We build crop-protection equipment and sell it through about twenty farm dealers. Growers with small, steep or wet fields are asking them for a six-rotor spraying drone that one person can bring in a van.

1. It carries 10 litres (10 kg) of spray liquid. It hovers for 10 minutes with a full tank on one battery charge, and can empty the tank in that time.
2. Take-off mass stays below 25 kg, the limit of the licence class our customers hold.
3. It runs on the packs our dealers already stock: 22.2 V, 16 Ah, 190 x 76 x 63 mm, 1.95 kg, with QS8-S plugs. Filling and changing packs need no tools.
4. Ready to fly, it fits a 2 x 2 m landing mat. Packed, it fits a van bay 850 x 850 mm and 600 mm high. One person packs and unpacks it without tools.
5. From 1 m above the crop it sprays a strip at least 3 m wide.
6. A short circuit in one motor's wiring must not cut power to the other five.
7. It works outdoors in rain and spray mist, with common farm chemicals, and is rinsed with a low-pressure hose.
8. It survives an aborted flight: a landing with a full tank, on one side first, at three times its weight.
9. A dealer can replace one damaged arm with hand tools, without loosening the other five.
10. We expect to sell 100 a year. Parts and assembly should cost no more than 4,500 euros each, and tooling no more than 15,000 euros in total.

Processes and suppliers are open.

**Design reasoning**

**What the numbers ask for**

I size everything at the 25 kg limit.

- Hover: 25 × 9.81 / 6 = 41 N per rotor.
- Full throttle: about 8 kg (78 N) per rotor, an estimate to be tested. Six give 48 kg, 1.9 times the weight.
- Hard landing: 25 × 9.81 × 3 = 736 N on one side. With a full tank the balance lies about 15 mm behind the middle (decision 11), so the rear leg takes 736 × 119 / 208, about 420 N.

**Rotors that fit the mat**

1. *Propellers of 560 mm on a 600 mm radius.* Neighbouring axes are then also 600 mm apart, so the discs clear each other by 40 mm. Span is 2 × (600 + 280) = 1,760 mm. Propellers of 660 mm would hover on less power, but with the same gap they span 2,060 mm and overhang the mat.

2. *Direct-drive motors.* Ideal hover power is about 340 W per disc, 2.0 kW in all; with propeller, motor and controller losses I take 3.2 kW. That is 533 W per motor. At about 4,600 rpm (482 rad/s) it cannot exceed 1.1 N m, against 1.3 N m lasting and 2 N m peak. The bought motor brings its own two bearings on an 8 mm shaft.

3. *Folding blades in double shear.* At 6,400 rpm a 28 g blade with its centre 124 mm out pulls about 1,550 N. Its 8 mm pin is therefore held by a 7075 hub below and a 7075 plate above.

**Two packs, and no third**

4. *Series connection.* Two packs give 44.4 V × 16 Ah = 710 Wh. Ten minutes at 3.2 kW takes 533 Wh, 75%. A third pack would take the take-off mass from about 25 kg to 27 kg. In parallel, each arm's leads would carry 24 A instead of 12 A, with four times the loss.

5. *A fuse per arm, no main fuse.* The distribution board has a 60 A fuse for each motor. A main fuse or contactor could drop the aircraft. The price is that there is no emergency switch in the main circuit: the pilot stops it by radio, by the arming button or by pulling a pack's plug. Button and plugs lie inside the ring of propellers and are only for blades at rest, so the flight controller is set to act alone when the radio link is lost: it lands, and stops the motors once thrust has stayed below 10%, with height and tilt still, for 2 s. Even with an empty tank, hovering takes 14.8 × 9.81 / 6 = 24 N per rotor, 31% of full thrust. A machine on its side would run the motors up to right itself, so they also stop once the tilt has been 30° off the wanted one for 2 s.

**Folding six arms into a van bay**

6. *Arms fold down, 294 mm from the centre.* Folded level through 90°, the motor axes would lie √(294² + 306²) = 424 mm out, about 920 mm across the motors. Through 120°, each motor would land on its neighbour's joint. Folding down gives about 750 mm across.

7. *Why 294 mm.* The pivot is 406 mm above the floor. The arm reaches 306 mm to the rotor and 60 mm more to the front lamp, which leaves 40 mm. A pivot at the core's edge, 178 mm out, would drive the lamp into the floor.

8. *Thrust closes the joint.* The pivot lies 19 mm under the tube's axis, so lift presses the upper faces together. The moment is 78 N × 0.306 m = 24 N m. The faces touch at least 28 mm above the pin, so they carry at most 860 N. The latch only holds the arm's weight: 2.2 N m / 38.5 mm = 57 N, and three times that, 171 N, in a hard landing. Its hook is an 8° wedge, which takes out play and follows wear.

9. *A brake on each fold.* Disc springs press bronze washers with 1,000 N: 1,000 × 2 faces × 0.2 × 4 mm = 1.6 N m. This stops a dropped arm near 76°, where 2.2 sin θ = 1.6 θ.

10. *Tubes of 25 x 1.5 mm in carbon.* The worst section is the outer dowel hole, 430 mm from the rotor: 33.5 N m on about 540 mm³ gives 62 MPa nominal. Even five times that at the hole's edge, 310 MPa, is less than the 500 MPa or so of a tube with most of its fibres lengthwise. The twelve tubes weigh 0.47 kg; in 6061 they would weigh 0.81 kg and take the drone over 25 kg. An outer ply of glass keeps the carbon off the aluminium clamps, which it would corrode in spray.

**Ten litres between the legs**

11. *Tank low, packs above it.* The other way round, leaks would run onto the packs. The filler sits in a nose ahead of the battery tray, so the packs stay in while filling. Two hollow baffles rise from the floor against slosh. The liquid's centre is 37 mm behind the middle, so filling moves the balance about 10 × 37 / 25 = 15 mm; the rotors must trim that.

12. *Legs of 16 x 2.5 mm tube in 7075, splayed 18.5°.* At the socket's mouth an upright hard landing gives 420 N × 114 mm = 48 N m. A sideways slide, with half the load as friction, adds 210 N × 0.37 m = 78 N m, as it acts at the floor. Together that is 404 MPa on 312 mm³, against a yield of about 460 MPa. Tubes of 16 x 1.5 mm in 6061 would yield at 54.5 N m, so (54.5 − 48) N m / 0.37 m = 18 N at the floor would be enough. The outside stays at 16 mm, as the rear legs pass the tank with only 3 mm to spare. The lower plate is now the weak spot: in that slide a socket's inner screw pulls on it with (420 × 103 + 210 × 406) / 63 = 2,040 N, 15 mm from the nearest clamp screw. On a strip 30 mm wide that is 2,040 × 15 / 20 = 1,530 MPa, over six times the yield of 6061. The battery tray ties the legs together and takes a share, but not surely over five sixths.

13. *Nozzles on side booms.* Under the motors, their hoses would have to cross the folds. The booms put the nozzles 1,111 mm apart and within 71 mm of the side rotors' axes, in their downwash. Two 110° tips pass 1.2 L/min at 3 bar, so 10 L takes 8.3 minutes. The pump gives up to 5 L/min and its bypass opens at 3.5 bar. The booms fold up before the side arms come down past them.

**Keeping spray out of the electronics**

14. *A closed floor under the core.* The lower plate is shut but for two 3 mm drains and the gap round the pump's leads in their grommet. The canopy covers the top and sides as a skirt, so the bay is open to air at its edge. The flight controller, power module and radio receiver are therefore IP65, and the board is varnished once its sockets and the battery leads are soldered on, with the sockets' mouths covered.

15. *Leads inside the arms.* Two power leads and one signal lead pass up to 13.3 mm above the fold pin. Folding takes 13.3 × π/2 = 21 mm; a loose twist in the arm tube holds about 40 mm. The series link between the packs lies over the feeds, to keep the current loop under the compass small.

**Making it without dear tools**

The tooling limit and 100 a year rule out injection moulds and die casting.

- Tank: rotation-moulded HDPE, 2.5 mm wall. The baffles taper 9° for release. Fixings go into 12 mounts welded on outside, so none passes the wetted wall.
- Canopy and hatch dome: thermoformed ASA, trimmed afterwards.
- Lower plate: 2 mm 6061, laser-cut. Laminate would save about 0.17 kg, but it costs more, and clinch nuts need metal.
- Upper plate and controller bridge: 2 mm carbon laminate with glass outside, milled, which saves 0.16 kg. The bridge's four nuts are glued in: 17 mm² of flange at 2.7 mm and 15 MPa hold 0.7 N m, against the 0.5 N m that tightens their screws.
- Fold joints, pods, clamps, leg sockets, hubs: milled, with inside corners rounded for the cutter.
- Tubes: carbon in the arms, aluminium elsewhere; sawn and drilled in jigs, so that the holes set each rotor upright.
- Tees, tank hangers, steadies, hatch rim: printed PA12.
- Pins: turned stainless steel. Battery tray: laser-cut and bent 5052.
- Bought: motors, blades, controllers, avionics, pump, flow meter, nozzles, mesh strainers, push-in fittings, plugs.

**Assembly and service**

1. Weld mounts and necks to the tank; fit pump, meter and caps.
2. Build both leg frames with their booms, bring them to the tank, and screw down the battery tray.
3. Fit the board to the lower plate and screw the plate to the leg sockets.
4. Build each arm complete, plug it in, lay it in its saddles and close its two clamps.
5. Add upper plate, posts, controller bridge, avionics, canopy and hatch.
6. Lay hoses and leak test; strap in the packs, check rotation, fit propellers last.

With the bridge and the board's four screws off, the plugs pulled and the battery leads freed, the board lifts out through the upper plate.

**Check against the brief**

1. Tank, 10 L: met, filled up to the filler's spigot, with the deck above as air space. Hover, 10 minutes: to be tested; 75% of the charge by calculation. Emptying: 8.3 minutes by calculation, to be tested.
2. Below 25 kg: 24.8 kg by calculation, to be weighed. Bought units with the packs weigh 8.0 kg, made parts about 6.0 kg, and screws, leads and hoses about 0.8 kg: 14.8 kg, or 24.8 kg with the liquid. It would be 25.5 kg without the carbon tubes (0.34 kg), the laminate (0.16 kg) and the lighter pods (0.17 kg), which are hollow up to the arm's tube, with 2.5 mm roofs and 1 mm covers. Stiffening the lower plate (decision 12) must fit into the 0.2 kg that is left.
3. Stock packs, no tools: met. The bay is 191 x 154 mm for two packs that take 190 x 152 mm, and straps, plugs and filler cap are worked by hand. The filler cap is 96 mm below the canopy's edge, so filling needs a hose or a spout.
4. Mat: met, 1,760 mm. Van bay: met, about 750 mm across and 522 mm high with booms up. No tools: met, as latches, booms and blades move by hand. One person: to be tried, with 14.8 kg to lift.
5. Strip: 2 × tan 55° × 1 m + 1.11 m = 4.0 m by geometry; to be tested in downwash.
6. Short circuit: to be tested. Each motor has its own fuse, but the shared supply dips until that fuse blows, and the aircraft must then be controlled on five rotors.
7. Rain and rinsing: to be tested. The motors are vented and unsealed, and the bay's edge is open; if water does harm there, sealed motors and a closed edge are needed. Chemicals: not met, as the caps' EPDM gaskets and the silicone vent valve swell in oil-based sprays; both must change to FKM.
8. Hard landing: not met, as the lower plate yields round the leg sockets (decision 12). Once it is stiffened, the landing is to be tested, with the printed tees and tank hangers in the load path. The rear hangers carry the most, as the load hangs behind the middle. With arms 12 mm high they would reach about 40 MPa where printed PA12 breaks at about 45. At 22 mm the stress from bending falls 3.4 times and that from twist 2.4 times, which leaves at most 17 MPa.
9. One arm replaced: met, but slow. Canopy, 26 plate screws and four posts come off first, and the leads that pass the upper plate are unplugged; the other clamps stay shut.
10. Cost: not costed, so neither the 4,500 euros each nor the 15,000 euros for tooling is shown; both need quotes. The aim decided the aluminium lower plate, the moulded and formed shells, and milling instead of casting; laminate, carbon tubes and the stronger legs add to it.

**Still to be done**

All four hold up the release:

1. Work out how lower plate, battery tray and hangers share the load from the legs, and stiffen the plate round the leg sockets, which the model doesn't have yet. Then drop a loaded machine on one side.
2. Weigh the machine with a full tank.
3. Prove that the motor stop works on the ground, also with the machine on its side, and never acts in flight.
4. Change the caps' gaskets and the vent valve to FKM. Then test hover, emptying, strip width, packing by one person, a short circuit and wet use, and cost the machine and its tooling.

design.py (build123d, millimetres) builds the pieces and their assembly, and ends with product, the parts list, where each made piece names the folder of its shop programs. Its other words: bodies: what moves as one, the first standing still; joins: how the copies of a body hold; joints: a tree, each at 0 in the pose drawn; stops: copies that meet at the end of a range; springs: their two ends; cables: drawn only; order: each copy with the way it comes from, and how far; show: about six seconds of the product at work; limbs: a latch, tab or flap that bends as part of its piece; yearly: how many are made in a year; spec: the ratings, loads, sizes and flows of such a product; drives: what moves each axis; tools: tool points with their payload; balances: it walks, flies, swims or balances. Part 1 of 4:

FILE: design.py
"""Hexacopter T-120: a folding six-rotor crop sprayer with a 10 litre tank. The front is toward -y."""
import math
from functools import cache

from build123d import *

# Fasteners: pitch, clearance hole, key, (cap head d, h), (button head d, h), (lock nut flats, hexagon, height)
PITCH, CLEAR, KEY = {3: 0.5, 4: 0.7, 5: 0.8, 8: 1.25}, {3: 3.4, 4: 4.5}, {3: 2, 4: 2.5}
CAP_HEAD, BUTTON_HEAD, SET_KEY = {3: (5.5, 3)}, {3: (5.7, 1.65), 4: (7.6, 2.2)}, {3: 1.5, 8: 4}
LOCK_NUT = {3: (5.5, 2.4, 4), 4: (7, 3.2, 5), 5: (8, 4.7, 6.2)}
CLIP = {4: (3.2, 7, 0.6)}  # DIN 6799 by shaft: groove, outside, thickness
LEAD_IN, SLIP, PRESS, GLUE_LINE, COLLET_GRIP = 0.5, 0.05, 0.03, 0.15, 0.08
TUBE_FIT, END_GAP = 0.15, 0.3  # room for drawn tube to EN 754-7 and the arms' ground carbon tube, which may both be 0.1 over, and for the sawn end

# Arms. Heights that end in _H count from the arm axis.
ARM_Z, ROTOR_R, FOLD_R = 425, 600, 294
TUBE_D, TUBE_WALL, ROOT_TUBE_L, ARM_TUBE_L = 25, 1.5, 200, 250
PROP_POSE = (94, 88, 88, 87, 91, 90)

# Core
PLATE_T, CORE_H = 2, 17
TONGUE_R, TONGUE_W, NOOK_R, NOOK_W = 178, 26, 118, 46
CLAMP_RS, CLAMP_W, CLAMP_T, CLAMP_GAP, CLAMP_BOLT_Y = (95, 170), 42, 10, 0.4, 16.5
CLAMP_SINK, DECK_SCREW_Y, DOWEL, DOWEL_PLAY, DOWEL_HOLES = (6, 3.5), 9.5, (3, 8), 0.2, (3.6, 3.1)  # the root tube's outer hole places it; the inner one is free
SPACER_R, SPACER_FLATS, SPACER_TAP, POST_STUD = 100, 7, 9, 16
POST_ANGLES, WINDOW_R, WINDOW_D = (30, 150, 210, 330), 70, 26
CLINCH_D, KEY_HOLE_D, DRAIN_HOLE_R, DRAIN_HOLE_D = 4.2, 6, 62, 3
SERVICE_R, BRIDGE, BRIDGE_SCREW_R = 53, (132, 84), 69  # the board lifts out through the upper plate, once the controller's bridge is off
BOARD_R, BOARD_T, BOARD_H, BOARD_POST_R, BOARD_PAD = 50, 2, -9, 49, (3, 7)
WIRE_D, WIRE_HOLE, XT_PIN_IN, XT60_PIN_D, XT30_PIN_D = 6.5, 5.4, 2, 2.7, 1.9  # 8 AWG silicone lead, in a ferrule
XT60, XT60_PITCH, XT60_R = (17, 15.5, 8.2), 7.2, 34  # AMASS XT60PW
QS8, QS8_PITCH, QS8_AT, QS8_EARS, QS8_DROP, QS8_SLOT = (31, 15), 15, (126, 27), 20, (20, 46), (24, 9)  # QS8-S; socket and plug end so far under the plate
XT30, XT30_PITCH, XT30_R, XT30_ANGLES = (18, 10, 5.2), 5, 34, (90, 270)  # AMASS XT30PW with its plug: pump, power module
CONTROLLER, POWER_MODULE, RECEIVER, UNIT_Y, DAMPER_T = (46, 73, 18), (40, 36, 15), (40, 36, 13), 78, 2
PUMP_LEAD_AT, LEAD_HOLE_D, GROMMET_D = (-17, 110), 12, 15

# Fold joint, about the joint face
SLEEVE_D, HEAD_L, ROOT_L, KNUCKLE_L, HEAD_TOP, CABLE_BORE = 29, 10, 40, 46, 15, 20
FOLD_H, FOLD_EYE_R, FOLD_PIN_D, FOLD_RANGE = -19, 5.5, 6, 90  # the arms fold down
# The fold's brake: disc springs draw the pin's shoulder with 1000 N onto two bronze washers and the tongue. Its 1.6 N m stop a dropped arm (2.2 N m) near 76 degrees, and keep it folded
FOLD_JOURNAL_D, FOLD_SHANK, FOLD_THREAD, FOLD_STUB, FOLD_SLOT_W, FOLD_RELIEF, FOLD_WASHER, DISC_SPRINGS = 7.5, 20, 5, 12.5, 1.5, (3.8, 1.6), (6.1, 10, 1), (5.2, 10, 3.1)
KEY_DOG, KEY_SCREW_L, KEY_HOLE, ROOT_KEY_X, KNUCKLE_KEY_X, MOUTH_BREAK = (2, 1.5), 4, 2.05, -34, 41, 1.5  # a dog-point screw clocks each tube in its sleeve
KEEL_W, SLIT_W, SLIT_ROOT, EAR_H, EAR_R, EAR_SPOT_D, BLEND_R = 12, 2.5, 3, -16.8, 3.2, 7, 5.2
ROOT_EARS, KNUCKLE_EARS = (-21, -36), (21, 42)
LATCH_X, CATCH_X, LATCH_H, LATCH_PIN_D, LATCH_W, LUGS_W, LUG_R, LATCH_RANGE = 18, -4.5, 19.5, 4, 10, 17, 4, 15
PADDLE_X, PADDLE_END, PADDLE_W, KNOB = 26, 43, 14, ((-1, 27), (7, 32.5), (16, 25))
SPRING_X, SPRING_D, SPRING_WIRE, SPRING_COILS, SPRING_L, SPRING_FREE, SPRING_H, SPRING_SEAT_D = 34, 4.8, 0.5, 6, 10, 12.5, 14, 5.5
SIDE_PLAY, PIN_HEAD, PIN_RIM, PIN_TIP = 0.1, 1.5, 1.25, 1.5
FACE_RELIEF, FACE_H = 0.5, 9
HOOK_WEDGE, HOOK_SPARE = 8, 2  # the latch's hook is a self-locking wedge that draws the joint faces together, and can sink so much further as they wear

# Motor pod, about the rotor axis
POD_H, POD_W, POD_NOSE, POD_ROUND_X, POD_SHOULDER_X, POD_NECK_X = 14.5, 64, 48, 17, -26, -49
NECK_W, FLANGE_W, FLANGE_X, FLANGE_T, FLANGE_R, NECK_BEVEL = 31, 38, -81, 4, 8, 4
POD_TUBE_X, POD_PIN_X, POD_PIN_D, POD_WINDOWS, POD_WINDOW_W = -46, -65, 4, ((-76, -68), (-62, -53)), 18
POD_WALL, POD_ROOF, POCKET_X, COVER_T, COVER_TAP = 2.5, 2.5, (-42, 41), 1, 7
COVER_SCREWS = [(x, y) for x in (-18, 18) for y in (-27.5, 27.5)]
PHASE_X, PHASE_HOLE_D, ESC, ESC_X = 22, 12, (60, 38, 16), -3
LAMP_D, LAMP_L, LAMP_EDGE, LAMP_ROUND, LED_D, LED_L = 18, 12, 1, 2, 8, 8
LAMP_STUB, LAMP_RELIEF, LAMP_BORE = 7, (6.4, 2), 4  # M8

# Motor and folding propeller
BELL_D, BELL_H, SEAT_D, HUB_H, BASE_T = 75, 41, 26, 43, 7
STATOR_D, STATOR_L, STATOR_H, SLOTS, POLES, AIR_GAP = 68, 15, 22.5, 24, 28, 0.3
SHAFT_D, BEARING, PILOT_D, MOTOR_PCD, HUB_PCD = 8, (16, 5), 6, 30, 18
PROP_R, PIVOT_R, PIVOT_D, EYE_R, EYE_T, BLADE_RANGE = 280, 29, 8, 9, 6, 94
HUB_T, HUB_POST, HUB_PLATE_T = 5, (39, 14), 2.5
THRUST_WASHER, WAVE_WASHER, BLADE_PIN_HEAD, BLADE_SPIGOT, BLADE_TAP = (8.1, 15, 0.5), (8.4, 15, 0.5), (10, 1.5), (6, 2.3), 9
# Blade sections: radius, leading edge, trailing edge, thickness, pitch angle, rise
BLADE_ROWS = [(41, 8, -8, 5.4, 0, 0), (48, 10, -11, 5, 9, 0), (60, 14, -20, 4.8, 17, -0.5), (74, 17, -29, 4.6, 19, -1), (86, 18, -31, 4.4, 18, -1), (110, 17, -28, 4, 15, -1.5),
              (150, 16, -23, 3.4, 11, -2), (200, 13, -17, 2.6, 8, -3), (245, 11, -12, 2, 7, -3.5), (272, 10, -9, 1.6, 6, -4), (PROP_R, 8, -8, 1.2, 6, -4)]

# Canopy. Rows: height, lobe tip, half widths of the lobe at tip and root, valley, share of the way to the hatch line
CANOPY_WALL, CANOPY_EDGE_H, SEAT_H, SEAT_ROLL, NOTCH_D = 2, -26, 45, (6, 0), 26
CANOPY_ROWS = [(CANOPY_EDGE_H, 233, 28, 50, 164, 0), (-14, 232, 27, 49, 162, 0), (-2, 231, 26, 48, 160, 0), (10, 230, 25, 47, 158, 0), (22, 229, 21, 44, 156, 0),
               (31, 226, 14, 36, 153, 0.02), (37, 205, 12, 30, 150, 0.12), (42, 184, 13, 29, 147, 0.5)]
BUTTON_H, BUTTON_D, BEZEL_D, BUTTON_HOLE_D = -9, 22, 28, 22.25
ANTENNA_AT, ANTENNA_LEAN = (36, -122), 13
# Hatch. Lines are the right halves of closed curves; dome rows: height, share of the way to the boss, swell
RIM_LINE = [(0, -133), (42, -131), (80, -116), (98, -55), (114, 30), (112, 95), (92, 130), (48, 138), (0, 139)]
BOSS_LINE = [(0, -42), (16, -39), (31, -24), (42, 1), (49, 26), (54, 52), (50, 70), (24, 71), (0, 71)]
SEAL_GAP, RIM_W, SHELF_H, BOSS_H, DOME_WALL, CAP_T = 1, 21, 49, 92, 2.2, 2
SEAL_T, SEAL_SQUEEZE, SEAL_IN, SEAL_PLAY = 5, 1.7, (2.5, 7.5), 0.3  # half-open EPDM foam, about 4 kPa as squeezed
RIM_H, CAP_H = SEAT_H + SEAL_GAP, BOSS_H + GLUE_LINE
RIM_ROWS = [(RIM_H, 0), (49.5, 0), (52, -3), (53.5, -8), (54.5, -13), (55, -18)]
DOME_ROWS = [(SHELF_H, 0, 0), (54, 0, -1), (60, 0.05, -4), (67, 0.36, 0), (72, 0.7, 0), (76, 0.92, 2), (85, 1, 2), (BOSS_H, 1, 0)]
OPENING_IN, GNSS_Y, GNSS_D, GNSS_T, WELL_D = 32, 28, 45, 13, 50
HINGE_Y, HINGE_H, HINGE_R, HINGE_W, HINGE_PIN, HINGE_SCREWS, HATCH_RANGE = 138.5, 51, 3.5, 32, (3, 16), ((-4.5, 135), (4.5, 135)), 100
HOOK_X, HOOK_Y, HOOK_W, HOOK_T, HOOK_BARB, HOOK_TIP_H, HOOK_SLOT, HOOK_RANGE = -20, -115, 20, 2, 2, 9, 6.5, 5.5
CORD_ENDS, CORD_LOOP_Y, CORD_D, CORD_HOLE_D = ((-59, -60), (-71, -22)), 92, 1.5, 2.5  # its ends on the hatch and on the upper plate

# Undercarriage. Lengths that end in _S run up the leg from the skid's axis.
SKID_X, SKID_Z, SKID_L, LEG_Y, SPLAY = 206, 30, 510, 104, 18.5
LEG_D, LEG_WALL, LEG_L, RAIL_S, HANGER_S = 16, 2.5, 378, 102, 289
PAD_D, PAD_L, PAD_R, PAD_BORE = 60, 110, 8, 14
FITTING_D, FITTING_W, TEE_RUN, TEE_BRANCH, TEE_STOP, TEE_BOLT = 21, 20, 30, 30, 9.5, 21
SOCKET_L, SOCKET_BOLT, SOCKET_FOOT_T, SOCKET_FOOT, SOCKET_SCREW_XS = 38, 26, 7, (-45, 23), (-40, 18)  # the screws stand either side of the root tube
RAIL_BOLT_Y, STEADY_L, STEADY_T, STEADY_Z = 55, 28, 5, 175
BRACKET_W, BRACKET_R, BRACKET_EAR_X, FORK_R, FORK_NOOK_D = 19, 11, -14, 9, 4
BOOM_D, BOOM_L, BOOM_OFFSET, BOOM_START, BOOM_BOLT, BOOM_RANGE = 14, 382, 23, 11, 20, 90
TONGUE_T, TONGUE_HALF, TONGUE_PLAY, COLLAR_T, SPIGOT_D, SPIGOT_L, BOOM_PIVOT_D = 10, 9, 0.15, 1.5, 10.8, 22, 4.1
FRICTION_WASHER, FRICTION_SEAT = (4.2, 14, 2), (15.5, 1.5)  # 1.1 N m when wet, three times the boom's weight
NOZZLE_X, BOOM_TIE_XS, NOZZLE_DROP = 376, (27, 158), 14
HOSE_D, ELBOW_S, ELBOW_OFF, DRAIN_S, DRAIN_OFF, DRAIN_ANGLE, DRAIN_PIPE_D = 8, 96, 22.5, 198, 15, 49, 6
DRAIN_PIPE_WALL, DRAIN_PIPE_L, DRAIN_TAIL_L, VALVE_AT, VALVE_L, PUSH_IN = 1, 36, 56, 36, 46, 10
GROOVE_AT, GROOVE_W, GROOVE_D = 7, 1.6, 5.3  # for the collets of the push-in ports

# Tank: the flat core that its rounded skin stands TANK_R outside of. It takes 10 litres up to the filler's spigot; the deck is its air space.
TANK_R, TANK_BLEND, TANK_WALL, TANK_FLOOR, TANK_TOP, TANK_KNEE, FLANK_Z = 12, 3, 2.5, 110, 286, 228, 130
TANK_PLAN = [(35, -130), (79, -98), (111, -54), (111, 66), (56, 190)]
NOSE_PLAN, NOSE_Z = [(21, -115), (21, -170), (11, -179)], (259, 277)
DECK, DECK_Y, DECK_Z, REAR_Y, REAR_SLOPE = (100, 190), 62, 310, 96, 35
BAFFLE_X, BAFFLE_Y, BAFFLE_W, BAFFLE_TOP, BAFFLE_DRAFT = (68, 80), 12, 48, 170, 9
NECK_D, NECK_PITCH, NECK_L, NECK_BORE, NECK_SPIGOT, FILLER_Y, OUTLET_Y = 36, 2, 10, 28, 31, -162, 40  # M36 x 2
CAP_D, CAP_DEPTH, CAP_TOP, CAP_EDGE, CAP_RELIEF, VENT_D, GASKET_T = 44, 10.5, 2.5, 1, (36.6, 3.15), 4, 1.5
FLUTES, FLUTE_D, FLUTE_DEPTH, FLUTE_FOOT = 10, 10, 1.6, 3.5
BREATHER_D, BREATHER_AT = 12, (25, 135)
GASKET_GAP, STRAINER_T, STRAINER_SEAT = 1.2, 1, (30.4, 1.4)
PORT_D, PORT_PITCH, PORT_BOSS, PORT_BOSS_D = 13.16, 1.337, 9, 22  # G1/4
MOUNT_D, MOUNT_H, MOUNT_FLANGE, MOUNT_PILOT, INSERT = 14, 8, (20, 2), (3, 1.2), (7, 7)
PUMP_S, PUMP_FEET, METER_Z, METER_EARS = 66, (30, 22), 244, 23
HANGER_SCREW, HANGER_SLEEVE, HANGER_GAP, TRAY_Z, TRAY_T, TRAY_LIP, TRAY_Y = (76, 60), (5, 8), 0.8, 324, 1.5, 11.5, 9
TRAY_END_W, TRAY_NOTCH, MAT_HOLE_D, LINER_W, PACK_PLAY, PACK_LEAD_YS = 130, 3, 12, 4, 0.5, (62, 70)
PACK, PACK_VOLTS, MAT_T, STRAP_X, STRAP_W = (190, 76, 63), 22.2, 5, 45, 20

SIN, COS = math.sin(math.radians(SPLAY)), math.cos(math.radians(SPLAY))
PLATE_Z = ARM_Z - CORE_H - PLATE_T
SOCKET_S = (PLATE_Z - SKID_Z) / COS
SOCKET_X = SKID_X - SOCKET_S * SIN
RAIL_X, RAIL_Z = SKID_X - RAIL_S * SIN, SKID_Z + RAIL_S * COS
HANGER_X, HANGER_Z = SKID_X - HANGER_S * SIN, SKID_Z + HANGER_S * COS
DECK_H, UNDER_H = CORE_H + PLATE_T, -CORE_H - PLATE_T
THRUST_T = THRUST_WASHER[2]
STACK_T = HUB_T + 2 * THRUST_T + EYE_T + WAVE_WASHER[2]
FOLD_FORK, FOLD_STOP_H = KEEL_W / 2 + FOLD_WASHER[2], FOLD_H - HEAD_L
TANK_SIDE, TANK_BACK = TANK_PLAN[2][0] + TANK_R, TANK_PLAN[-1][1] + TANK_R
PACK_BAY = (PACK[0] + 2 * PACK_PLAY, 2 * PACK[1] + 4 * PACK_PLAY)
TRAY_L, TRAY_W = (size + 2 * (LINER_W + TRAY_T) for size in PACK_BAY)
HANGER_L = TRAY_Z - TANK_TOP - TANK_R - MOUNT_H
PACK_Z = TRAY_Z + TRAY_T + MAT_T
X, Y, Z = Vector(1, 0, 0), Vector(0, 1, 0), Vector(0, 0, 1)
UP = (Align.CENTER, Align.CENTER, Align.MIN)
BOTH = (1, -1)


# ---------------------------------------------------------------- shared features

def polar(r, angle, z=0):
    return Vector(r * math.cos(math.radians(angle)), r * math.sin(math.radians(angle)), z)


def facing(point, way):
    return Location(Plane(point, z_dir=way))


def both_sides(half):
    """A closed outline from the half that lies on +y."""
    return [*half, *((x, -y) for x, y in half[::-1])]


def flat(points, plane=Plane.XY, radius=0):
    with BuildSketch(plane) as s:
        Polygon(*points, align=None)
        if radius:
            fillet(s.vertices(), radius)
    return s.sketch


def turned(points, mode=Mode.ADD, plane=Plane.XZ):
    """Revolves a half section of (radius, height) about the plane's second axis."""
    revolve(flat(points, plane), Axis(plane.origin, plane.y_dir), mode=mode)


def rod(d, start, end, mode=Mode.ADD):
    way = Vector(end) - Vector(start)
    extrude(Plane(start, z_dir=way) * Face(Wire.make_circle(d / 2)), way.length, way.normalized(), mode=mode)


def hole(d, start, end):
    rod(d, start, end, Mode.SUBTRACT)


def block(xs, ys, zs, mode=Mode.ADD, radius=0):
    extrude(flat([(xs[0], ys[0]), (xs[1], ys[0]), (xs[1], ys[1]), (xs[0], ys[1])], Plane.XY.offset(min(zs)), radius), abs(zs[1] - zs[0]), Z, mode=mode)


def tapped(d, mouth, way, depth):
    """A blind thread, with its core hole three pitches deeper."""
    hole(d, mouth, Vector(mouth) + way * depth)
    hole(d - PITCH[d], mouth, Vector(mouth) + way * (depth + 3 * PITCH[d]))


def seat(d, mouth, way, depth):
    """A bore with a lead-in at its mouth."""
    across = Plane(mouth, z_dir=way)
    turned([(0, 0), (d / 2 + LEAD_IN, 0), (d / 2, LEAD_IN), (d / 2, depth), (0, depth)], Mode.SUBTRACT, Plane(mouth, across.x_dir, -across.y_dir))


def near(shapes, *points):
    return [min(shapes, key=lambda s: (s.center() - Vector(p)).length) for p in points]


def ring(half, h=0, grow=0):
    """The poles of a closed curve from its right half, moved outward by grow."""
    poles = [Vector(x, y, h) for x, y in half + [(-x, y) for x, y in half[-2:0:-1]]]
    return [p + (poles[(k + 1) % len(poles)] - poles[k - 1]).cross(Z).normalized() * grow for k, p in enumerate(poles)]


def loop(poles):
    return Wire([Edge.make_bspline(poles, list(range(len(poles) + 1)), 3, periodic=True)])


def eased(rings, steps=3):
    """Sections on a cubic curve along the given rings."""
    rows = [[a * 2 - b for a, b in zip(*rings[:2])], *rings, [a * 2 - b for a, b in zip(rings[-1], rings[-2])]]
    out = []
    for k in range((len(rings) - 1) * steps):
        i, t = k // steps, k % steps / steps
        w = ((1 - t) ** 3, 3 * t ** 3 - 6 * t * t + 4, -3 * t ** 3 + 3 * t * t + 3 * t + 1, t ** 3)
        out.append([(a * w[0] + b * w[1] + c * w[2] + d * w[3]) / 6 for a, b, c, d in zip(*rows[i:i + 4])])
    return out + [rings[-1]]


def skin(rings, wall=0, below=0):
    """A smooth body through the rings, flat above and below; with wall, the room inside it."""
    rows = eased(rings)
    if wall:
        on = [[(r[k - 1] + r[k] * 4 + r[(k + 1) % len(r)]) / 6 for k in range(len(r))] for r in rows]
        normals = [[(r[(k + 1) % len(r)] - r[k - 1]).cross(on[min(i + 1, len(on) - 1)][k] - on[max(i - 1, 0)][k]).normalized() for k in range(len(r))] for i, r in enumerate(rows)]
        inner = [[p - n * wall for p, n in zip(r, ns)] for r, ns in zip(rows, normals)]
        low, top = rows[0][0].Z - below, rows[-1][0].Z - wall
        foot = [a + (a - b) * ((a.Z - low) / (b.Z - a.Z)) for a, b in zip(*inner[:2])]
        crown = [p - (n + Z) * (wall / (1 + n.Z)) for p, n in zip(rows[-1], normals[-1])]
        rows = [foot, *(r for r in inner[1:-1] if max(p.Z for p in r) < top + 0.01), crown]
    return Solid.make_loft([loop(r) for r in rows])


def formed(rings, wall):
    """A shell of even wall, open below."""
    outer, inner = (skin(rings, w).faces().sort_by(Axis.Z) for w in (0, wall))
    return Solid(Shell([*outer[1:], *inner[1:], Face(outer[0].outer_wire(), [inner[0].outer_wire()])])).fix()


def tube(d, length, holes=(), wall=TUBE_WALL, keys=()):
    """Along z from 0; holes pass both walls and keys one: (place, diameter, direction)."""
    with BuildPart() as p:
        with BuildSketch():
            Circle(d / 2)
            Circle(d / 2 - wall, mode=Mode.SUBTRACT)
        extrude(amount=length)
        for at, size, way in holes:
            hole(size, Z * at - way * d, Z * at + way * d)
        for at, size, way in keys:
            hole(size, Z * at, Z * at + way * d)
    return p.part


def washer(inside, outside, t):
    return tube(outside, t, wall=(outside - inside) / 2)


# ---------------------------------------------------------------- standard parts

def key_socket(flats, top, depth):
    with BuildSketch(Plane.XY.offset(top)) as s:
        RegularPolygon(flats / 2, 6, major_radius=False)
    extrude(s.sketch, -depth, mode=Mode.SUBTRACT)


@cache
def make_cap_screw(d, length):
    head, high = CAP_HEAD[d]
    with BuildPart() as p:
        turned([(0, -length), (0.38 * d, -length), (d / 2, 0.12 * d - length), (d / 2, 0), (head / 2, 0), (head / 2, 0.9 * high), (0.45 * head, high), (0, high)])
        key_socket(2.5, high, 0.55 * high)
    return p.part


@cache
def make_button_screw(d, length):
    head, high = BUTTON_HEAD[d]
    with BuildPart() as p:
        turned([(0, -length), (0.38 * d, -length), (d / 2, 0.12 * d - length), (d / 2, 0), (head / 2, 0), (head / 2, 0.15 * high), (0.45 * head, 0.45 * high), (0.24 * head, high), (0, high)])
        key_socket(KEY[d], high, 0.6 * high)
    return p.part


@cache
def make_tapping_screw():
    with BuildPart() as p:
        turned([(0, -9.5), (0.6, -9.5), (1.45, -8.3), (1.45, 0), (2.8, 0), (2.8, 1.4), (1.8, 2.4), (0, 2.4)])
        block((-1.4, 1.4), (-0.35, 0.35), (1.2, 2.4), Mode.SUBTRACT)
        block((-0.35, 0.35), (-1.4, 1.4), (1.2, 2.4), Mode.SUBTRACT)
    return p.part


@cache
def make_set_screw(d, length, dog=None):
    """dog: the diameter and length of a dog point."""
    tip = [(dog[0] / 2, -length), (dog[0] / 2, dog[1] - length), (d / 2, dog[1] - length)] if dog else [(0.4 * d, -length), (d / 2, 0.1 * d - length)]
    with BuildPart() as p:
        turned([(0, -length), *tip, (d / 2, 0), (0, 0)])
        key_socket(SET_KEY[d], 0, min(0.5 * d, 0.38 * length))
    return p.part


def nut(d, flats, high, collar=0):
    with BuildPart() as p:
        with BuildSketch():
            RegularPolygon(flats / 2, 6, major_radius=False)
        extrude(amount=high)
        if collar:
            turned([(0, high), (0.47 * flats, high), (0.47 * flats, collar - 0.4), (0.4 * flats, collar), (0, collar)])
        Hole(d / 2)
    return p.part


@cache
def make_lock_nut(d):
    return nut(d, *LOCK_NUT[d])


@cache
def make_clinch_nut():
    with BuildPart() as p:
        turned([(1.5, -0.9), (CLINCH_D / 2, -0.9), (CLINCH_D / 2, 0), (3.15, 0), (3.15, 1.5), (1.5, 1.5)])
    return p.part


@cache
def make_clip(shaft):
    groove, outside, t = CLIP[shaft]
    with BuildPart() as p:
        with BuildSketch():
            Circle(outside / 2)
            Circle(groove / 2, mode=Mode.SUBTRACT)
            with Locations((outside / 2, 0)):
                Rectangle(outside, 0.82 * groove, mode=Mode.SUBTRACT)
        extrude(amount=t)
    return p.part


@cache
def make_round(d, length):
    with BuildPart() as p:
        Cylinder(d / 2, abs(length), align=(Align.CENTER, Align.CENTER, Align.MIN if length > 0 else Align.MAX))
        chamfer(p.edges().filter_by(GeomType.CIRCLE), 0.2)
    return p.part


@cache
def make_washer(inside, outside, t):
    return washer(inside, outside, t)


def mount_pilot(mode):
    """The shallow centre that the drill jig sinks into the tank's skin."""
    d, deep = MOUNT_PILOT
    turned([(0, -MOUNT_H), (d / 2, -MOUNT_H), (d / 2, 0.3 * d - deep - MOUNT_H), (0, -deep - MOUNT_H)], mode)


@cache
def make_tank_mount():
    """Spin-welded onto the outside of the tank; its top lies at z = 0."""
    (flange, t), r = MOUNT_FLANGE, MOUNT_D / 2
    with BuildPart() as p:
        turned([(0, -MOUNT_H), (flange / 2, -MOUNT_H), (flange / 2, t - MOUNT_H), (r, t + 1 - MOUNT_H), (r - 0.5, 0), (0, 0)])
        mount_pilot(Mode.ADD)
        hole(INSERT[0], (0, 0, 0), -Z * INSERT[1])
    return p.part


@cache
def make_tank_insert():
    with BuildPart() as p:
        rod(INSERT[0], (0, 0, 0), -Z * INSERT[1])
        Hole(2)
    return p.part


# ---------------------------------------------------------------- core

CLAMP_BOLTS = [Vector(r, s * CLAMP_BOLT_Y).rotate(Axis.Z, 60 * k) for k in range(6) for r in CLAMP_RS for s in BOTH]
DECK_SCREWS = [Vector(r, s * DECK_SCREW_Y).rotate(Axis.Z, 60 * k) for k in range(6) for r in CLAMP_RS for s in BOTH]
DOWELS = [polar(r, 60 * k) for k in range(6) for r in CLAMP_RS]
SPACERS = [polar(SPACER_R, 30 + 60 * k) for k in range(6)]
POSTS = [polar(SPACER_R, a) for a in POST_ANGLES]
BOARD_POSTS = [polar(BOARD_POST_R, a) for a in POST_ANGLES]
BRIDGE_SCREWS = [polar(BRIDGE_SCREW_R, a) for a in POST_ANGLES]
BOARD_LEADS = [Vector(BOARD_PAD[0], s * BOARD_PAD[1]) for s in BOTH]  # plus, minus
SOCKET_SCREWS = [Vector(a * (SOCKET_X + x), b * LEG_Y) for a in BOTH for b in BOTH for x in SOCKET_SCREW_XS]
QS8_SCREWS = [Vector(QS8_AT[0] + a * QS8_EARS, b * QS8_AT[1]) for b in BOTH for a in BOTH]


def core_outline():
    lobe = [(NOOK_R, -NOOK_W), (TONGUE_R, -TONGUE_W), (TONGUE_R, TONGUE_W), (NOOK_R, NOOK_W)]
    return flat([Vector(p).rotate(Axis.Z, 60 * k) for k in range(6) for p in lobe], radius=5)


@cache
def make_lower_plate():
    """The floor of the electronics bay: shut against spray from below, but for two drain holes."""
    drains = [polar(DRAIN_HOLE_R, 90 * s) for s in BOTH]
    with BuildPart() as p:
        extrude(core_outline(), PLATE_T)
        for spots, d in ((CLAMP_BOLTS + BOARD_POSTS, CLINCH_D), (DOWELS, DOWEL[0] + DOWEL_PLAY), (SPACERS + QS8_SCREWS, CLEAR[3]), (SOCKET_SCREWS, CLEAR[4]), (drains, DRAIN_HOLE_D),
                         ([ANTENNA_AT], 6.5), ([PUMP_LEAD_AT], GROMMET_D)):
            with Locations(*spots):
                Hole(d / 2)
        with BuildSketch():
            with Locations(*[(QS8_AT[0], s * QS8_AT[1]) for s in BOTH]):
                SlotOverall(QS8_SLOT[0] + 0.6, QS8_SLOT[1] + 0.6)
        extrude(amount=PLATE_T, mode=Mode.SUBTRACT)
    return p.part


@cache
def make_upper_plate():
    with BuildPart() as p:
        extrude(core_outline(), PLATE_T)
        for spots, d in ((DECK_SCREWS + SPACERS, CLEAR[3]), (BRIDGE_SCREWS, CLINCH_D), ([PUMP_LEAD_AT, ANTENNA_AT], GROMMET_D), ([CORD_ENDS[1]], CORD_HOLE_D),
                         (SOCKET_SCREWS, KEY_HOLE_D)):  # a straight key reaches the leg sockets' screws
            with Locations(*spots):
                Hole(d / 2)
        with BuildSketch() as openings:
            RegularPolygon(SERVICE_R, 6, major_radius=False, rotation=30)
            with PolarLocations(WINDOW_R - WINDOW_D / 2, 6):
                SlotCenterToCenter(WINDOW_D, WINDOW_D)  # a finger reaches each motor plug
            fillet([v for v in openings.vertices() if math.hypot(v.X, v.Y) < WINDOW_R], 3)
            with Locations((HOOK_X, HOOK_Y + HOOK_SLOT / 2)):
                RectangleRounded(HOOK_W + 3, HOOK_SLOT, 1.5)
        extrude(amount=PLATE_T, mode=Mode.SUBTRACT)
    return p.part


@cache
def make_controller_bridge():
    with BuildPart() as p:
        with BuildSketch():
            RectangleRounded(*BRIDGE, 6)
            with PolarLocations((BRIDGE[0] + CONTROLLER[0]) / 4 - 2, 2):
                Circle(WINDOW_D / 2, mode=Mode.SUBTRACT)
        extrude(amount=PLATE_T)
        with Locations(*BRIDGE_SCREWS):
            Hole(CLEAR[3] / 2)
    return p.part


def clamp_half():
    block((-CLAMP_T / 2, CLAMP_T / 2), (-CLAMP_W / 2, CLAMP_W / 2), (CLAMP_GAP, CORE_H))
    hole(TUBE_D, -X * CLAMP_T, X * CLAMP_T)
    for s in BOTH:
        hole(CLEAR[3], Y * s * CLAMP_BOLT_Y, (0, s * CLAMP_BOLT_Y, CORE_H))


@cache
def make_root_saddle():
    """The lower half. Its dowel stands out both ways: it places the saddle on the plate, and clocks and stops the root tube."""
    with BuildPart() as p:
        clamp_half()
        hole(DOWEL[0] - PRESS, (0, 0, 0), Z * CORE_H)
    return p.part


@cache
def make_root_clamp():
    """The upper half. Its sunk screws shut one arm at a time; the upper plate is screwed on top afterwards."""
    with BuildPart() as p:
        clamp_half()
        for s in BOTH:
            hole(CLAMP_SINK[0], (0, s * CLAMP_BOLT_Y, CORE_H), (0, s * CLAMP_BOLT_Y, CORE_H - CLAMP_SINK[1]))
            hole(3, Y * s * DECK_SCREW_Y, (0, s * DECK_SCREW_Y, CORE_H))
    return p.part


def hexagon_pillar(length):
    with BuildPart() as p:
        with BuildSketch():
            RegularPolygon(SPACER_FLATS / 2, 6, major_radius=False)
        extrude(amount=length)
        tapped(3, (0, 0, 0), Z, SPACER_TAP)
        tapped(3, Z * length, -Z, SPACER_TAP)
    return p.part


@cache
def make_spacer():
    return hexagon_pillar(2 * CORE_H)


POST_L = SEAT_H - CANOPY_WALL - DECK_H


@cache
def make_canopy_post():
    return hexagon_pillar(POST_L)


ROOT_TUBE_R = FOLD_R - HEAD_L - ROOT_TUBE_L
# Holes through one wall: place along the tube, diameter, and the side that they open to. The tubes' +x is the arm's underside.
ROOT_TUBE_KEYS = [*((r - ROOT_TUBE_R, d, X) for r, d in zip(CLAMP_RS, DOWEL_HOLES)), (FOLD_R + ROOT_KEY_X - ROOT_TUBE_R, KEY_HOLE, -X)]


@cache
def make_root_tube():
    return tube(TUBE_D, ROOT_TUBE_L, keys=ROOT_TUBE_KEYS)


@cache
def make_board():
    with BuildPart() as p:
        with BuildSketch():
            RegularPolygon(BOARD_R, 6, major_radius=False, rotation=30)
        extrude(amount=BOARD_T)
        pins = [Vector(XT60_R + XT_PIN_IN, s * XT60_PITCH / 2).rotate(Axis.Z, 60 * k) for k in range(6) for s in BOTH]
        small_pins = [Vector(XT30_R + XT_PIN_IN, s * XT30_PITCH / 2).rotate(Axis.Z, a) for a in XT30_ANGLES for s in BOTH]
        for spots, d in ((BOARD_POSTS, 3.2), (BOARD_LEADS, WIRE_HOLE), (pins, XT60_PIN_D), (small_pins, XT30_PIN_D)):
            with Locations(*spots):
                Hole(d / 2)
    return p.part


def keyed(length, width, high, start, mode=Mode.ADD):
    """The section of an XT plug, with its two cut corners, along x."""
    w, h, c = width / 2, high / 2, high / 3.5
    extrude(flat([(-w, -h), (w - c, -h), (w, c - h), (w, h - c), (w - c, h), (-w, h)], Plane.YZ.offset(start)), length, X, mode=mode)


@cache
def make_motor_socket():
    with BuildPart() as p:
        keyed(*XT60, 0)
        keyed(7, XT60[1] - 2, XT60[2] - 2, XT60[0] - 7, Mode.SUBTRACT)
    return p.part


@cache
def make_motor_plug():
    with BuildPart() as p:
        keyed(12, *XT60[1:], XT60[0])
        keyed(7, XT60[1] - 2 + SLIP, XT60[2] - 2 + SLIP, XT60[0] - 7)
    return p.part


@cache
def make_small_plug():
    with BuildPart() as p:
        keyed(*XT30, 0)
    return p.part


def qs8_section(inset, top, bottom, mode=Mode.ADD):
    """The corners are cut at the minus end, on +x, so the plug goes in one way only."""
    l, w, c = QS8[0] / 2 - inset, QS8[1] / 2 - inset, 4 - 0.6 * inset
    extrude(flat(both_sides([(l, w - c), (l - c, w), (-l, w)]), Plane.XY.offset(bottom)), top - bottom, Z, mode=mode)


@cache
def make_battery_socket():
    """Its flange lies under the lower plate, at z = 0."""
    with BuildPart() as p:
        block((-QS8_EARS - 4, QS8_EARS + 4), (-8, 8), (-5, 0), radius=4)
        with BuildSketch():
            SlotOverall(*QS8_SLOT)
        extrude(amount=PLATE_T)
        qs8_section(0, 0, -QS8_DROP[0])
        qs8_section(1.5, 12 - QS8_DROP[0], -QS8_DROP[0], Mode.SUBTRACT)
        with Locations(*[(s * QS8_EARS, 0) for s in BOTH]):
            Hole(1.5)
    return p.part


@cache
def make_battery_plug():
    with BuildPart() as p:
        qs8_section(0, -QS8_DROP[0], -QS8_DROP[1])
        qs8_section(1.5 - SLIP / 2, 12 - QS8_DROP[0], -QS8_DROP[0])
    return p.part


@cache
def make_case(size):
    """A cased electronic unit with a chamfered top and a plug bay along each side of it."""
    l, w, h = size
    with BuildPart() as p:
        block((-l / 2, l / 2), (-w / 2, w / 2), (0, h), radius=3)
        chamfer(p.edges().group_by(Axis.Z)[-1], 1)
        for s in BOTH:
            block((5 - l / 2, l / 2 - 5), (s * (w / 2 - 8), s * (w / 2 - 4)), (h - 3, h), Mode.SUBTRACT)
    return p.part


@cache
def make_damper(size):
    with BuildPart() as p:
        block((3 - size[0] / 2, size[0] / 2 - 3), (3 - size[1] / 2, size[1] / 2 - 3), (0, DAMPER_T), radius=3)
    return p.part


ANTENNA_PLANE = Plane(-Z * 9, X, (-Y).rotate(Axis.X, -ANTENNA_LEAN))


@cache
def make_antenna():
    with BuildPart() as p:
        turned([(0, 7), (3, 7), (3, 0), (5, 0), (5, -11), (0, -11)])
        turned([(0, 0), (4.5, 0), (4.5, -20), (8, -24), (8.5, -32), (6.5, -37), (9.5, -42), (10, -52), (6, -61), (3, -64), (1.5, -64), (1.5, -54), (0, -54)], plane=ANTENNA_PLANE)
    return p.part


@cache
def make_antenna_whip():
    with BuildPart() as p:
        turned([(0, -54), (1.5, -54), (1.5, -64), (2.8, -64), (2.8, -76), (1.6, -78), (1.6, -100), (0, -101)], plane=ANTENNA_PLANE)
    return p.part


@cache
def make_grommet():
    r, bore = GROMMET_D / 2, LEAD_HOLE_D / 2
    with BuildPart() as p:
        turned([(bore, -1.5), (r + 2, -1.5), (r + 2, 0), (r, 0), (r, PLATE_T), (r + 2, PLATE_T), (r + 2, PLATE_T + 1.5), (bore, PLATE_T + 1.5)])
    return p.part


# ---------------------------------------------------------------- fold joint

def sleeve(start, end, ears, rib):
    """A slit clamping sleeve from the head at start, with an ear for each pinch screw; rib: a flat on top for the latch."""
    r, way, half = SLEEVE_D / 2, math.copysign(1, end), KEEL_W / 2
    with BuildSketch(Plane.YZ.offset(start)) as section:
        Circle(r)
        Polygon((-half, 0), (-half, -25), (half, -25), (half, 0), align=None)
        if rib:
            Polygon((LUGS_W / 2, 0), (LUGS_W / 2, 25), (-LUGS_W / 2, 25), (-LUGS_W / 2, 0), align=None)
        fillet([v for v in section.vertices() if abs(math.hypot(v.X, v.Y) - r) < 1e-3 and abs(v.Y) > 1], BLEND_R)
    with BuildSketch(Plane.XZ) as side:
        with Locations(((start + end) / 2, (HEAD_TOP - r) / 2)):
            Rectangle(abs(end - start), HEAD_TOP + r)
        with Locations(*[(x, EAR_H + EAR_R) for x in ears]):
            SlotOverall(4 * EAR_R, 2 * EAR_R, rotation=90)
        if rib:
            Polygon((start, HEAD_TOP), (LATCH_X + LUG_R, HEAD_TOP), (LATCH_X + LUG_R, LATCH_H), (LATCH_X, LATCH_H + LUG_R), (start, LATCH_H + LUG_R), align=None)
            with Locations((LATCH_X, LATCH_H)):
                Circle(LUG_R)
    with BuildPart() as p:
        extrude(section.sketch, abs(end - start), X * way)
        extrude(side.sketch, r, both=True, mode=Mode.INTERSECT)
        with BuildSketch(Plane.XY):
            with Locations((end, 0)):
                SlotOverall(2 * (abs(end - start) - SLIT_ROOT), SLIT_W)
        extrude(amount=-25, mode=Mode.SUBTRACT)
        for x in ears:
            hole(3, (x, 0, EAR_H), (x, r, EAR_H))
            hole(CLEAR[3], (x, 0, EAR_H), (x, -r, EAR_H))
            hole(EAR_SPOT_D, (x, -half, EAR_H), (x, -r, EAR_H))
    return p.part


def fold_head(x0, x1, low):
    """The square block at the joint face, rounded on top."""
    r = SLEEVE_D / 2
    with BuildSketch(Plane.YZ.offset(x0)) as s:
        Polygon((-r, low), (r, low), (r, HEAD_TOP), (-r, HEAD_TOP), align=None)
        fillet(s.vertices().group_by(Axis.Y)[-1], 5)
    extrude(s.sketch, x1 - x0)


def tube_socket(end, floor, face, key_x):
    """The tube's seat, the hole for its key screw, and the leads' bore, whose mouth at the joint face is bevelled."""
    way, r = X * math.copysign(1, -end), CABLE_BORE / 2
    seat(TUBE_D + TUBE_FIT, X * end, way, abs(end - floor) + END_GAP)
    hole(CABLE_BORE, X * end, X * face + way * MOUTH_BREAK)
    turned([(0, -MOUTH_BREAK), (r, -MOUTH_BREAK), (r + 2 * MOUTH_BREAK, MOUTH_BREAK), (0, MOUTH_BREAK)], Mode.SUBTRACT, Plane(X * face, Y, Y.cross(way)))
    hole(3, X * key_x, (key_x, 0, HEAD_TOP))


@cache
def make_fold_root():
    r, fork = SLEEVE_D / 2, FOLD_FORK
    with BuildPart() as p:
        fold_head(-HEAD_L, 0, FOLD_H - FOLD_EYE_R)
        block((-FACE_RELIEF, 0), (-r, r), (FOLD_H, FACE_H), Mode.SUBTRACT)  # thrust bears only on the top of the face, far from the pin
        add(sleeve(-HEAD_L, -ROOT_L, ROOT_EARS, False))
        rod(2 * FOLD_EYE_R, (0, -r, FOLD_H), (0, r, FOLD_H))
        with BuildSketch(Plane.XZ) as lugs:
            Polygon((-HEAD_L, HEAD_TOP), (0, HEAD_TOP), (0, LATCH_H + LUG_R), (-HEAD_L, LATCH_H + LUG_R), align=None)
            fillet(lugs.vertices().group_by(Axis.Y)[-1], LUG_R)
        extrude(amount=LUGS_W / 2, both=True)
        block((-HEAD_L, 0), (-LATCH_W / 2 - SIDE_PLAY, LATCH_W / 2 + SIDE_PLAY), (HEAD_TOP, 25), Mode.SUBTRACT)
        block((-FOLD_EYE_R, FOLD_EYE_R), (-fork, fork), (-30, 0), Mode.SUBTRACT)
        stop = [(r, FOLD_H - FOLD_EYE_R), (fork, FOLD_STOP_H), (-fork, FOLD_STOP_H), (-r, FOLD_H - FOLD_EYE_R)]
        extrude(flat(stop, Plane.YZ.offset(-HEAD_L)), HEAD_L - FOLD_EYE_R, X)  # the fork's floor runs on down, and stops the folded arm along all of its heel
        tube_socket(-ROOT_L, -HEAD_L, -FACE_RELIEF, ROOT_KEY_X)
        hole(FOLD_PIN_D, (0, 0, FOLD_H), (0, r, FOLD_H))
        hole(FOLD_JOURNAL_D, (0, 0, FOLD_H), (0, -r, FOLD_H))
        hole(LATCH_PIN_D, (CATCH_X, -r, LATCH_H), (CATCH_X, r, LATCH_H))
    return p.part


@cache
def make_fold_knuckle():
    r, eye = SLEEVE_D / 2, FOLD_EYE_R - 0.3
    with BuildPart() as p:
        fold_head(0, HEAD_L, FOLD_H + FOLD_EYE_R + 0.3)
        add(sleeve(HEAD_L, KNUCKLE_L, KNUCKLE_EARS, True))
        with BuildSketch(Plane.XZ) as tongue:
            Polygon((0, FOLD_H - eye), (2, FOLD_H - FOLD_EYE_R), (HEAD_L, FOLD_H - FOLD_EYE_R), (HEAD_L, 0), (0, 0), align=None)  # the heel
            with Locations((0, FOLD_H)):
                Circle(eye)
            fillet(near(tongue.vertices(), (0, FOLD_H + eye)), 3.2)
        extrude(amount=KEEL_W / 2, both=True)
        block((0, HEAD_L), (-LUGS_W / 2, LUGS_W / 2), (HEAD_TOP, LATCH_H + LUG_R))
        block((0, KNUCKLE_L), (-LATCH_W / 2 - SIDE_PLAY, LATCH_W / 2 + SIDE_PLAY), (HEAD_TOP, 25), Mode.SUBTRACT)
        tube_socket(KNUCKLE_L, HEAD_L, 0, KNUCKLE_KEY_X)
        hole(FOLD_PIN_D, (0, -r, FOLD_H), (0, r, FOLD_H))
        hole(LATCH_PIN_D, (LATCH_X, -r, LATCH_H), (LATCH_X, r, LATCH_H))
        hole(SPRING_SEAT_D, (SPRING_X, 0, SPRING_H), (SPRING_X, 0, 25))
    return p.part


@cache
def make_latch():
    lean = math.radians(LATCH_RANGE)
    under = lambda x: LATCH_H - (LATCH_H - HEAD_TOP) / math.cos(lean) + (x - LATCH_X) * math.tan(lean)  # lies flat on the knuckle when pressed
    low, tip, throat, back, wedge = HEAD_TOP + 0.5, HEAD_TOP + HOOK_SPARE, LATCH_H + LATCH_PIN_D / 2 + HOOK_SPARE + 0.4, 0.3, math.radians(HOOK_WEDGE)
    hook = lambda h: CATCH_X - LATCH_PIN_D / 2 / math.cos(wedge) + (h - LATCH_H) * math.tan(wedge)  # touches the catch pin
    with BuildPart() as p:
        with BuildSketch(Plane.XZ) as side:
            with BuildLine():
                Polyline(KNOB[2], (PADDLE_END - 1.5, 29.5), (PADDLE_END, 28), (PADDLE_END, under(PADDLE_END)), (PADDLE_X, under(PADDLE_X)), (LATCH_X, low), (back, tip), (back, throat),
                         (hook(throat), throat), (hook(tip), tip), (hook(tip) - 1.5, tip), (-13, 22), (-11.5, 26.5), KNOB[0])
                ThreePointArc(*KNOB)
            make_face()
            fillet(near(side.vertices(), (back, throat), (hook(throat), throat), KNOB[0], KNOB[2]), 1.6)
        extrude(amount=PADDLE_W / 2, both=True)
        for s in BOTH:
            block((-20, PADDLE_X), (s * LATCH_W / 2, s * PADDLE_W), (10, 35), Mode.SUBTRACT)
        hole(LATCH_PIN_D, (LATCH_X, -LATCH_W, LATCH_H), (LATCH_X, LATCH_W, LATCH_H))
        hole(SPRING_SEAT_D, (SPRING_X, 0, 10), (SPRING_X, 0, SPRING_H + SPRING_L))
    return p.part


@cache
def make_pin(d, grip):
    """A headed pin with a groove for its clip; the head bears at z = 0."""
    (groove, _, t), r, head, neck, c = CLIP[d], (d - SLIP) / 2, d / 2 + PIN_RIM, grip + SIDE_PLAY, LEAD_IN
    land = neck + t + SIDE_PLAY
    with BuildPart() as p:
        turned([(0, PIN_HEAD), (head - c, PIN_HEAD), (head, PIN_HEAD - c), (head, 0), (r, 0), (r, -neck), (groove / 2, -neck), (groove / 2, -land),
                (r, -land), (r, c - land - PIN_TIP), (r - c, -land - PIN_TIP), (0, -land - PIN_TIP)])
    return p.part


@cache
def make_fold_pin():
    """Its shoulder bears at z = 0; the slot holds it while its lock nut is set."""
    r, journal, neck, c = (FOLD_PIN_D - SLIP) / 2, (FOLD_JOURNAL_D - SLIP) / 2, FOLD_RELIEF[0] / 2, LEAD_IN
    top, land, stub = SLEEVE_D / 2 - FOLD_FORK + PIN_HEAD, FOLD_SHANK, FOLD_THREAD / 2
    with BuildPart() as p:
        turned([(0, top), (journal - c, top), (journal, top - c), (journal, 0), (r, 0), (r, -land), (neck, -land), (neck, -land - FOLD_RELIEF[1]), (stub, -land - FOLD_RELIEF[1]),
                (stub, c - land - FOLD_STUB), (stub - c, -land - FOLD_STUB), (0, -land - FOLD_STUB)])
        block((-journal, journal), (-FOLD_SLOT_W / 2, FOLD_SLOT_W / 2), (top - PIN_HEAD, top), Mode.SUBTRACT)
    return p.part


@cache
def make_latch_spring():
    return tube(SPRING_D, SPRING_L, wall=SPRING_WIRE)


ARM_TUBE_HOLES, ARM_TUBE_KEYS = [(ARM_TUBE_L + POD_PIN_X - POD_TUBE_X, POD_PIN_D, X)], [(KNUCKLE_KEY_X - HEAD_L, KEY_HOLE, -X)]


@cache
def make_arm_tube():
    return tube(TUBE_D, ARM_TUBE_L, ARM_TUBE_HOLES, keys=ARM_TUBE_KEYS)


# ---------------------------------------------------------------- pod, motor, propeller

MOTOR_SCREWS = [polar(MOTOR_PCD / 2, 45 + 90 * k) for k in range(4)]
BEVEL_RUN = (FLANGE_X + FLANGE_T + 6.5, POD_NECK_X - 1)

def pod_outline(neck):
    w = POD_W / 2
    with BuildSketch() as s:
        Polygon(*both_sides([(POD_ROUND_X, w), (POD_SHOULDER_X, w), (POD_NECK_X, NECK_W / 2)]), align=None)
        with Locations((POD_ROUND_X, 0)):
            Circle(w)
        split(bisect_by=Plane.YZ.offset(POD_NOSE), keep=Keep.BOTTOM)
        if neck:
            Polygon(*both_sides([(POD_NECK_X, NECK_W / 2), (FLANGE_X + FLANGE_T, NECK_W / 2), (FLANGE_X + FLANGE_T, FLANGE_W / 2), (FLANGE_X, FLANGE_W / 2)]), align=None)
            fillet(near(s.vertices(), *[(FLANGE_X + FLANGE_T, k * NECK_W / 2) for k in BOTH]), 3.2)
            fillet(near(s.vertices(), *[(POD_NECK_X, k * NECK_W / 2) for k in BOTH]), 8)
        else:
            split(bisect_by=Plane.YZ.offset(POD_TUBE_X), keep=Keep.TOP)
        fillet(near(s.vertices(), *[(POD_SHOULDER_X, k * w) for k in BOTH]), 8)
    return s.sketch


def pod_pocket():
    w = POD_W / 2 - POD_WALL
    with BuildSketch() as s:
        Polygon(*both_sides([(POD_ROUND_X, w), (POCKET_X[0] + 17, w), (POCKET_X[0], w - 12.4)]), align=None)
        with Locations((POD_ROUND_X, 0)):
            Circle(w)
        split(bisect_by=Plane.YZ.offset(POCKET_X[1]), keep=Keep.BOTTOM)
        with Locations(*COVER_SCREWS):
            Circle(4.5, mode=Mode.SUBTRACT)
        offset(amount=-5.2)
        offset(amount=5.2)
    return s.sketch


@cache
def make_pod():
    with BuildPart() as p:
        extrude(pod_outline(True), POD_H, both=True)
        for s in BOTH:  # the neck's shoulders
            y, r = s * (NECK_W / 2 + 2), NECK_BEVEL + 2
            extrude(flat([(y, POD_H - r), (y + r, POD_H), (y - r, POD_H)], Plane.YZ.offset(BEVEL_RUN[0])), BEVEL_RUN[1] - BEVEL_RUN[0], X, mode=Mode.SUBTRACT)
            for x in BEVEL_RUN:
                turned([(0, -r), (r, 0), (0, 0)], Mode.SUBTRACT, Plane((x, y, POD_H), Y, X))
        with BuildSketch(Plane.YZ.offset(FLANGE_X)) as crown:
            Rectangle(FLANGE_W, 2 * POD_H)
            fillet(crown.vertices().group_by(Axis.Y)[-1], FLANGE_R)
            outline = crown.sketch_local
            Rectangle(POD_W, POD_W)
            add(outline, mode=Mode.SUBTRACT)
        extrude(crown.sketch, BEVEL_RUN[0] - FLANGE_X, X, mode=Mode.SUBTRACT)
        extrude(Pos(0, 0, -POD_H) * pod_pocket(), 2 * POD_H - POD_ROOF, Z, mode=Mode.SUBTRACT)
        seat(TUBE_D + 2 * GLUE_LINE, X * FLANGE_X, X, POD_TUBE_X - FLANGE_X + END_GAP)
        hole(CABLE_BORE, X * FLANGE_X, X * (POCKET_X[0] + 1))
        for xs in POD_WINDOWS:
            block(xs, (-POD_WINDOW_W / 2, POD_WINDOW_W / 2), (0, POD_H), Mode.SUBTRACT, 2.2)
        for spots, d in ((MOTOR_SCREWS, CLEAR[4]), ([(POD_PIN_X, 0)], POD_PIN_D), ([(PHASE_X, 0)], PHASE_HOLE_D), ([(0, 0)], PHASE_HOLE_D)):
            with Locations(*spots):
                Hole(d / 2)
        for x, y in COVER_SCREWS:
            tapped(3, (x, y, -POD_H), Z, COVER_TAP)
        hole(8, X * POD_NOSE, X * (POCKET_X[1] - 1))
    return p.part


@cache
def make_pod_cover():
    with BuildPart() as p:
        extrude(pod_outline(False), COVER_T, Z)
        with Locations(*COVER_SCREWS):
            Hole(CLEAR[3] / 2)
        with Locations((POCKET_X[1] - 4, 0)):
            Hole(1.5)  # drain
    return p.part


@cache
def make_lamp_cap():
    r, bore, neck, width, c = LAMP_D / 2, LAMP_BORE / 2, LAMP_RELIEF[0] / 2, LAMP_RELIEF[1], LAMP_EDGE
    with BuildPart() as p:
        turned([(bore, -LAMP_STUB), (4 - c, -LAMP_STUB), (4, c - LAMP_STUB), (4, -width), (neck, -width), (neck, 0), (r - LEAD_IN, 0), (r, LEAD_IN), (r, LAMP_L),
                (LED_D / 2, LAMP_L), (LED_D / 2, LAMP_L - LED_L), (bore, LAMP_L - LED_L)])
        fillet(p.edges().group_by(Axis.Z)[-1].sort_by(SortBy.RADIUS)[-1], LAMP_ROUND)
    return p.part


@cache
def make_lamp():
    with BuildPart() as p:
        Cylinder(LED_D / 2 - SLIP, LED_L, align=UP)
        fillet(p.edges().group_by(Axis.Z)[-1], 1.5)
    return p.part


@cache
def make_esc():
    with BuildPart() as p:
        block((-ESC[0] / 2, ESC[0] / 2), (-ESC[1] / 2, ESC[1] / 2), (0, ESC[2]), radius=3)
        for k in range(-3, 4):
            block((5 - ESC[0] / 2, 15), (4.5 * k - 1, 4.5 * k + 1), (ESC[2] - 2, ESC[2]), Mode.SUBTRACT)
    return p.part


BEARING_HS = (POD_H + 1.5, STATOR_H + STATOR_L - 1 - BEARING[1])


@cache
def make_motor_base():
    low, top, r = POD_H, BEARING_HS[1] + BEARING[1], BEARING[0] / 2
    with BuildPart() as p:
        turned([(r, low), (BELL_D / 2 - 3, low), (BELL_D / 2, low + 2), (BELL_D / 2, low + BASE_T), (20, low + BASE_T), (20, low + 8), (11, low + 8), (11, top), (r, top),
                (r, BEARING_HS[1]), (r - 1, BEARING_HS[1]), (r - 1, BEARING_HS[0] + BEARING[1]), (r, BEARING_HS[0] + BEARING[1])])
        with Locations(*MOTOR_SCREWS):
            Hole(2)
        block((PHASE_X - 1.8, PHASE_X + 4), (-5.5, 5.5), (low, low + BASE_T), Mode.SUBTRACT, 1.5)
    return p.part


@cache
def make_motor_stator():
    with BuildPart() as p:
        with BuildSketch(Plane.XY.offset(STATOR_H)):
            Circle(STATOR_D / 2)
            Circle(20, mode=Mode.SUBTRACT)
            with PolarLocations(STATOR_D / 2 - 3, SLOTS, 180 / SLOTS):
                Rectangle(8, 1.4, mode=Mode.SUBTRACT)
        extrude(amount=STATOR_L)
    return p.part


@cache
def make_motor_bell():
    r, low, roof, can = BELL_D / 2, STATOR_H - 0.2, STATOR_H + STATOR_L + 1, STATOR_D / 2 + AIR_GAP + 1.7
    with BuildPart() as p:
        turned([(0, POD_H + 0.4), (SHAFT_D / 2 + 1, POD_H + 0.4), (SHAFT_D / 2 + 1, BEARING_HS[0] - SLIP), (SHAFT_D / 2 - 0.02, BEARING_HS[0] - SLIP), (SHAFT_D / 2 - 0.02, roof - 2 + SLIP),
                (SHAFT_D / 2 + 1, roof - 2 + SLIP), (SHAFT_D / 2 + 1, roof - 1.5), (SEAT_D / 2, roof - 1.5), (SEAT_D / 2, roof), (can, roof), (can, low), (r, low), (r, BELL_H - 1), (r - 1, BELL_H),
                (SEAT_D / 2, BELL_H), (SEAT_D / 2, HUB_H), (PILOT_D / 2 - 0.02, HUB_H), (PILOT_D / 2 - 0.02, HUB_H + 2.5), (PILOT_D / 2 - 0.5, HUB_H + 3), (0, HUB_H + 3)])
        with BuildSketch(Plane.XY.offset(STATOR_H)):
            with PolarLocations(can - 0.7, POLES):
                Rectangle(2, 5.4)  # magnets
        extrude(amount=STATOR_L)
        with BuildSketch(Plane.XY.offset(roof)):
            with Locations(*[Rot(0, 0, a + b) for a in (0, 180) for b in (-33, 0, 33)]):
                Polygon((16, -3), (32, -7.5), (32, 7.5), (16, 3), align=None)  # fan vents
            with PolarLocations(25, 2, 90):
                Circle(3.5)
        extrude(amount=BELL_H - roof, mode=Mode.SUBTRACT)
        with BuildSketch(Plane.XY.offset(BELL_H)):
            with Locations(*[Rot(0, 0, a + b) for a in (0, 180) for b in (-57, 57)]):
                with Locations((24, 0)):
                    SlotOverall(19, 3)  # flutes beside the vents
            with PolarLocations(17, 2, 90):
                SlotOverall(12, 4, rotation=90)
        extrude(amount=-1, mode=Mode.SUBTRACT)
        for k in range(4):
            hole(3, polar(HUB_PCD / 2, 90 * k, HUB_H), polar(HUB_PCD / 2, 90 * k, roof - 1.5))
    return p.part


def dog_bone(end_r, waist):
    with BuildSketch() as s:
        Rectangle(2 * PIVOT_R, waist)
        with Locations((PIVOT_R, 0), (-PIVOT_R, 0)):
            Circle(end_r)
        fillet([v for v in s.vertices() if abs(abs(v.Y) - waist / 2) < 1e-3], 6)
    return s.sketch


@cache
def make_hub():
    with BuildPart() as p:
        extrude(dog_bone(EYE_R, HUB_POST[1]), HUB_T, Z)
        block((-HUB_POST[0] / 2, HUB_POST[0] / 2), (-HUB_POST[1] / 2, HUB_POST[1] / 2), (HUB_T, STACK_T))  # its corners stop the folded blades
        for spots, d in (([(s * PIVOT_R, 0) for s in BOTH], PIVOT_D - PRESS), ([(s * HUB_PCD / 2, 0) for s in BOTH], CLEAR[3]), ([(0, 0)], PILOT_D)):
            with Locations(*spots):
                Hole(d / 2)
    return p.part
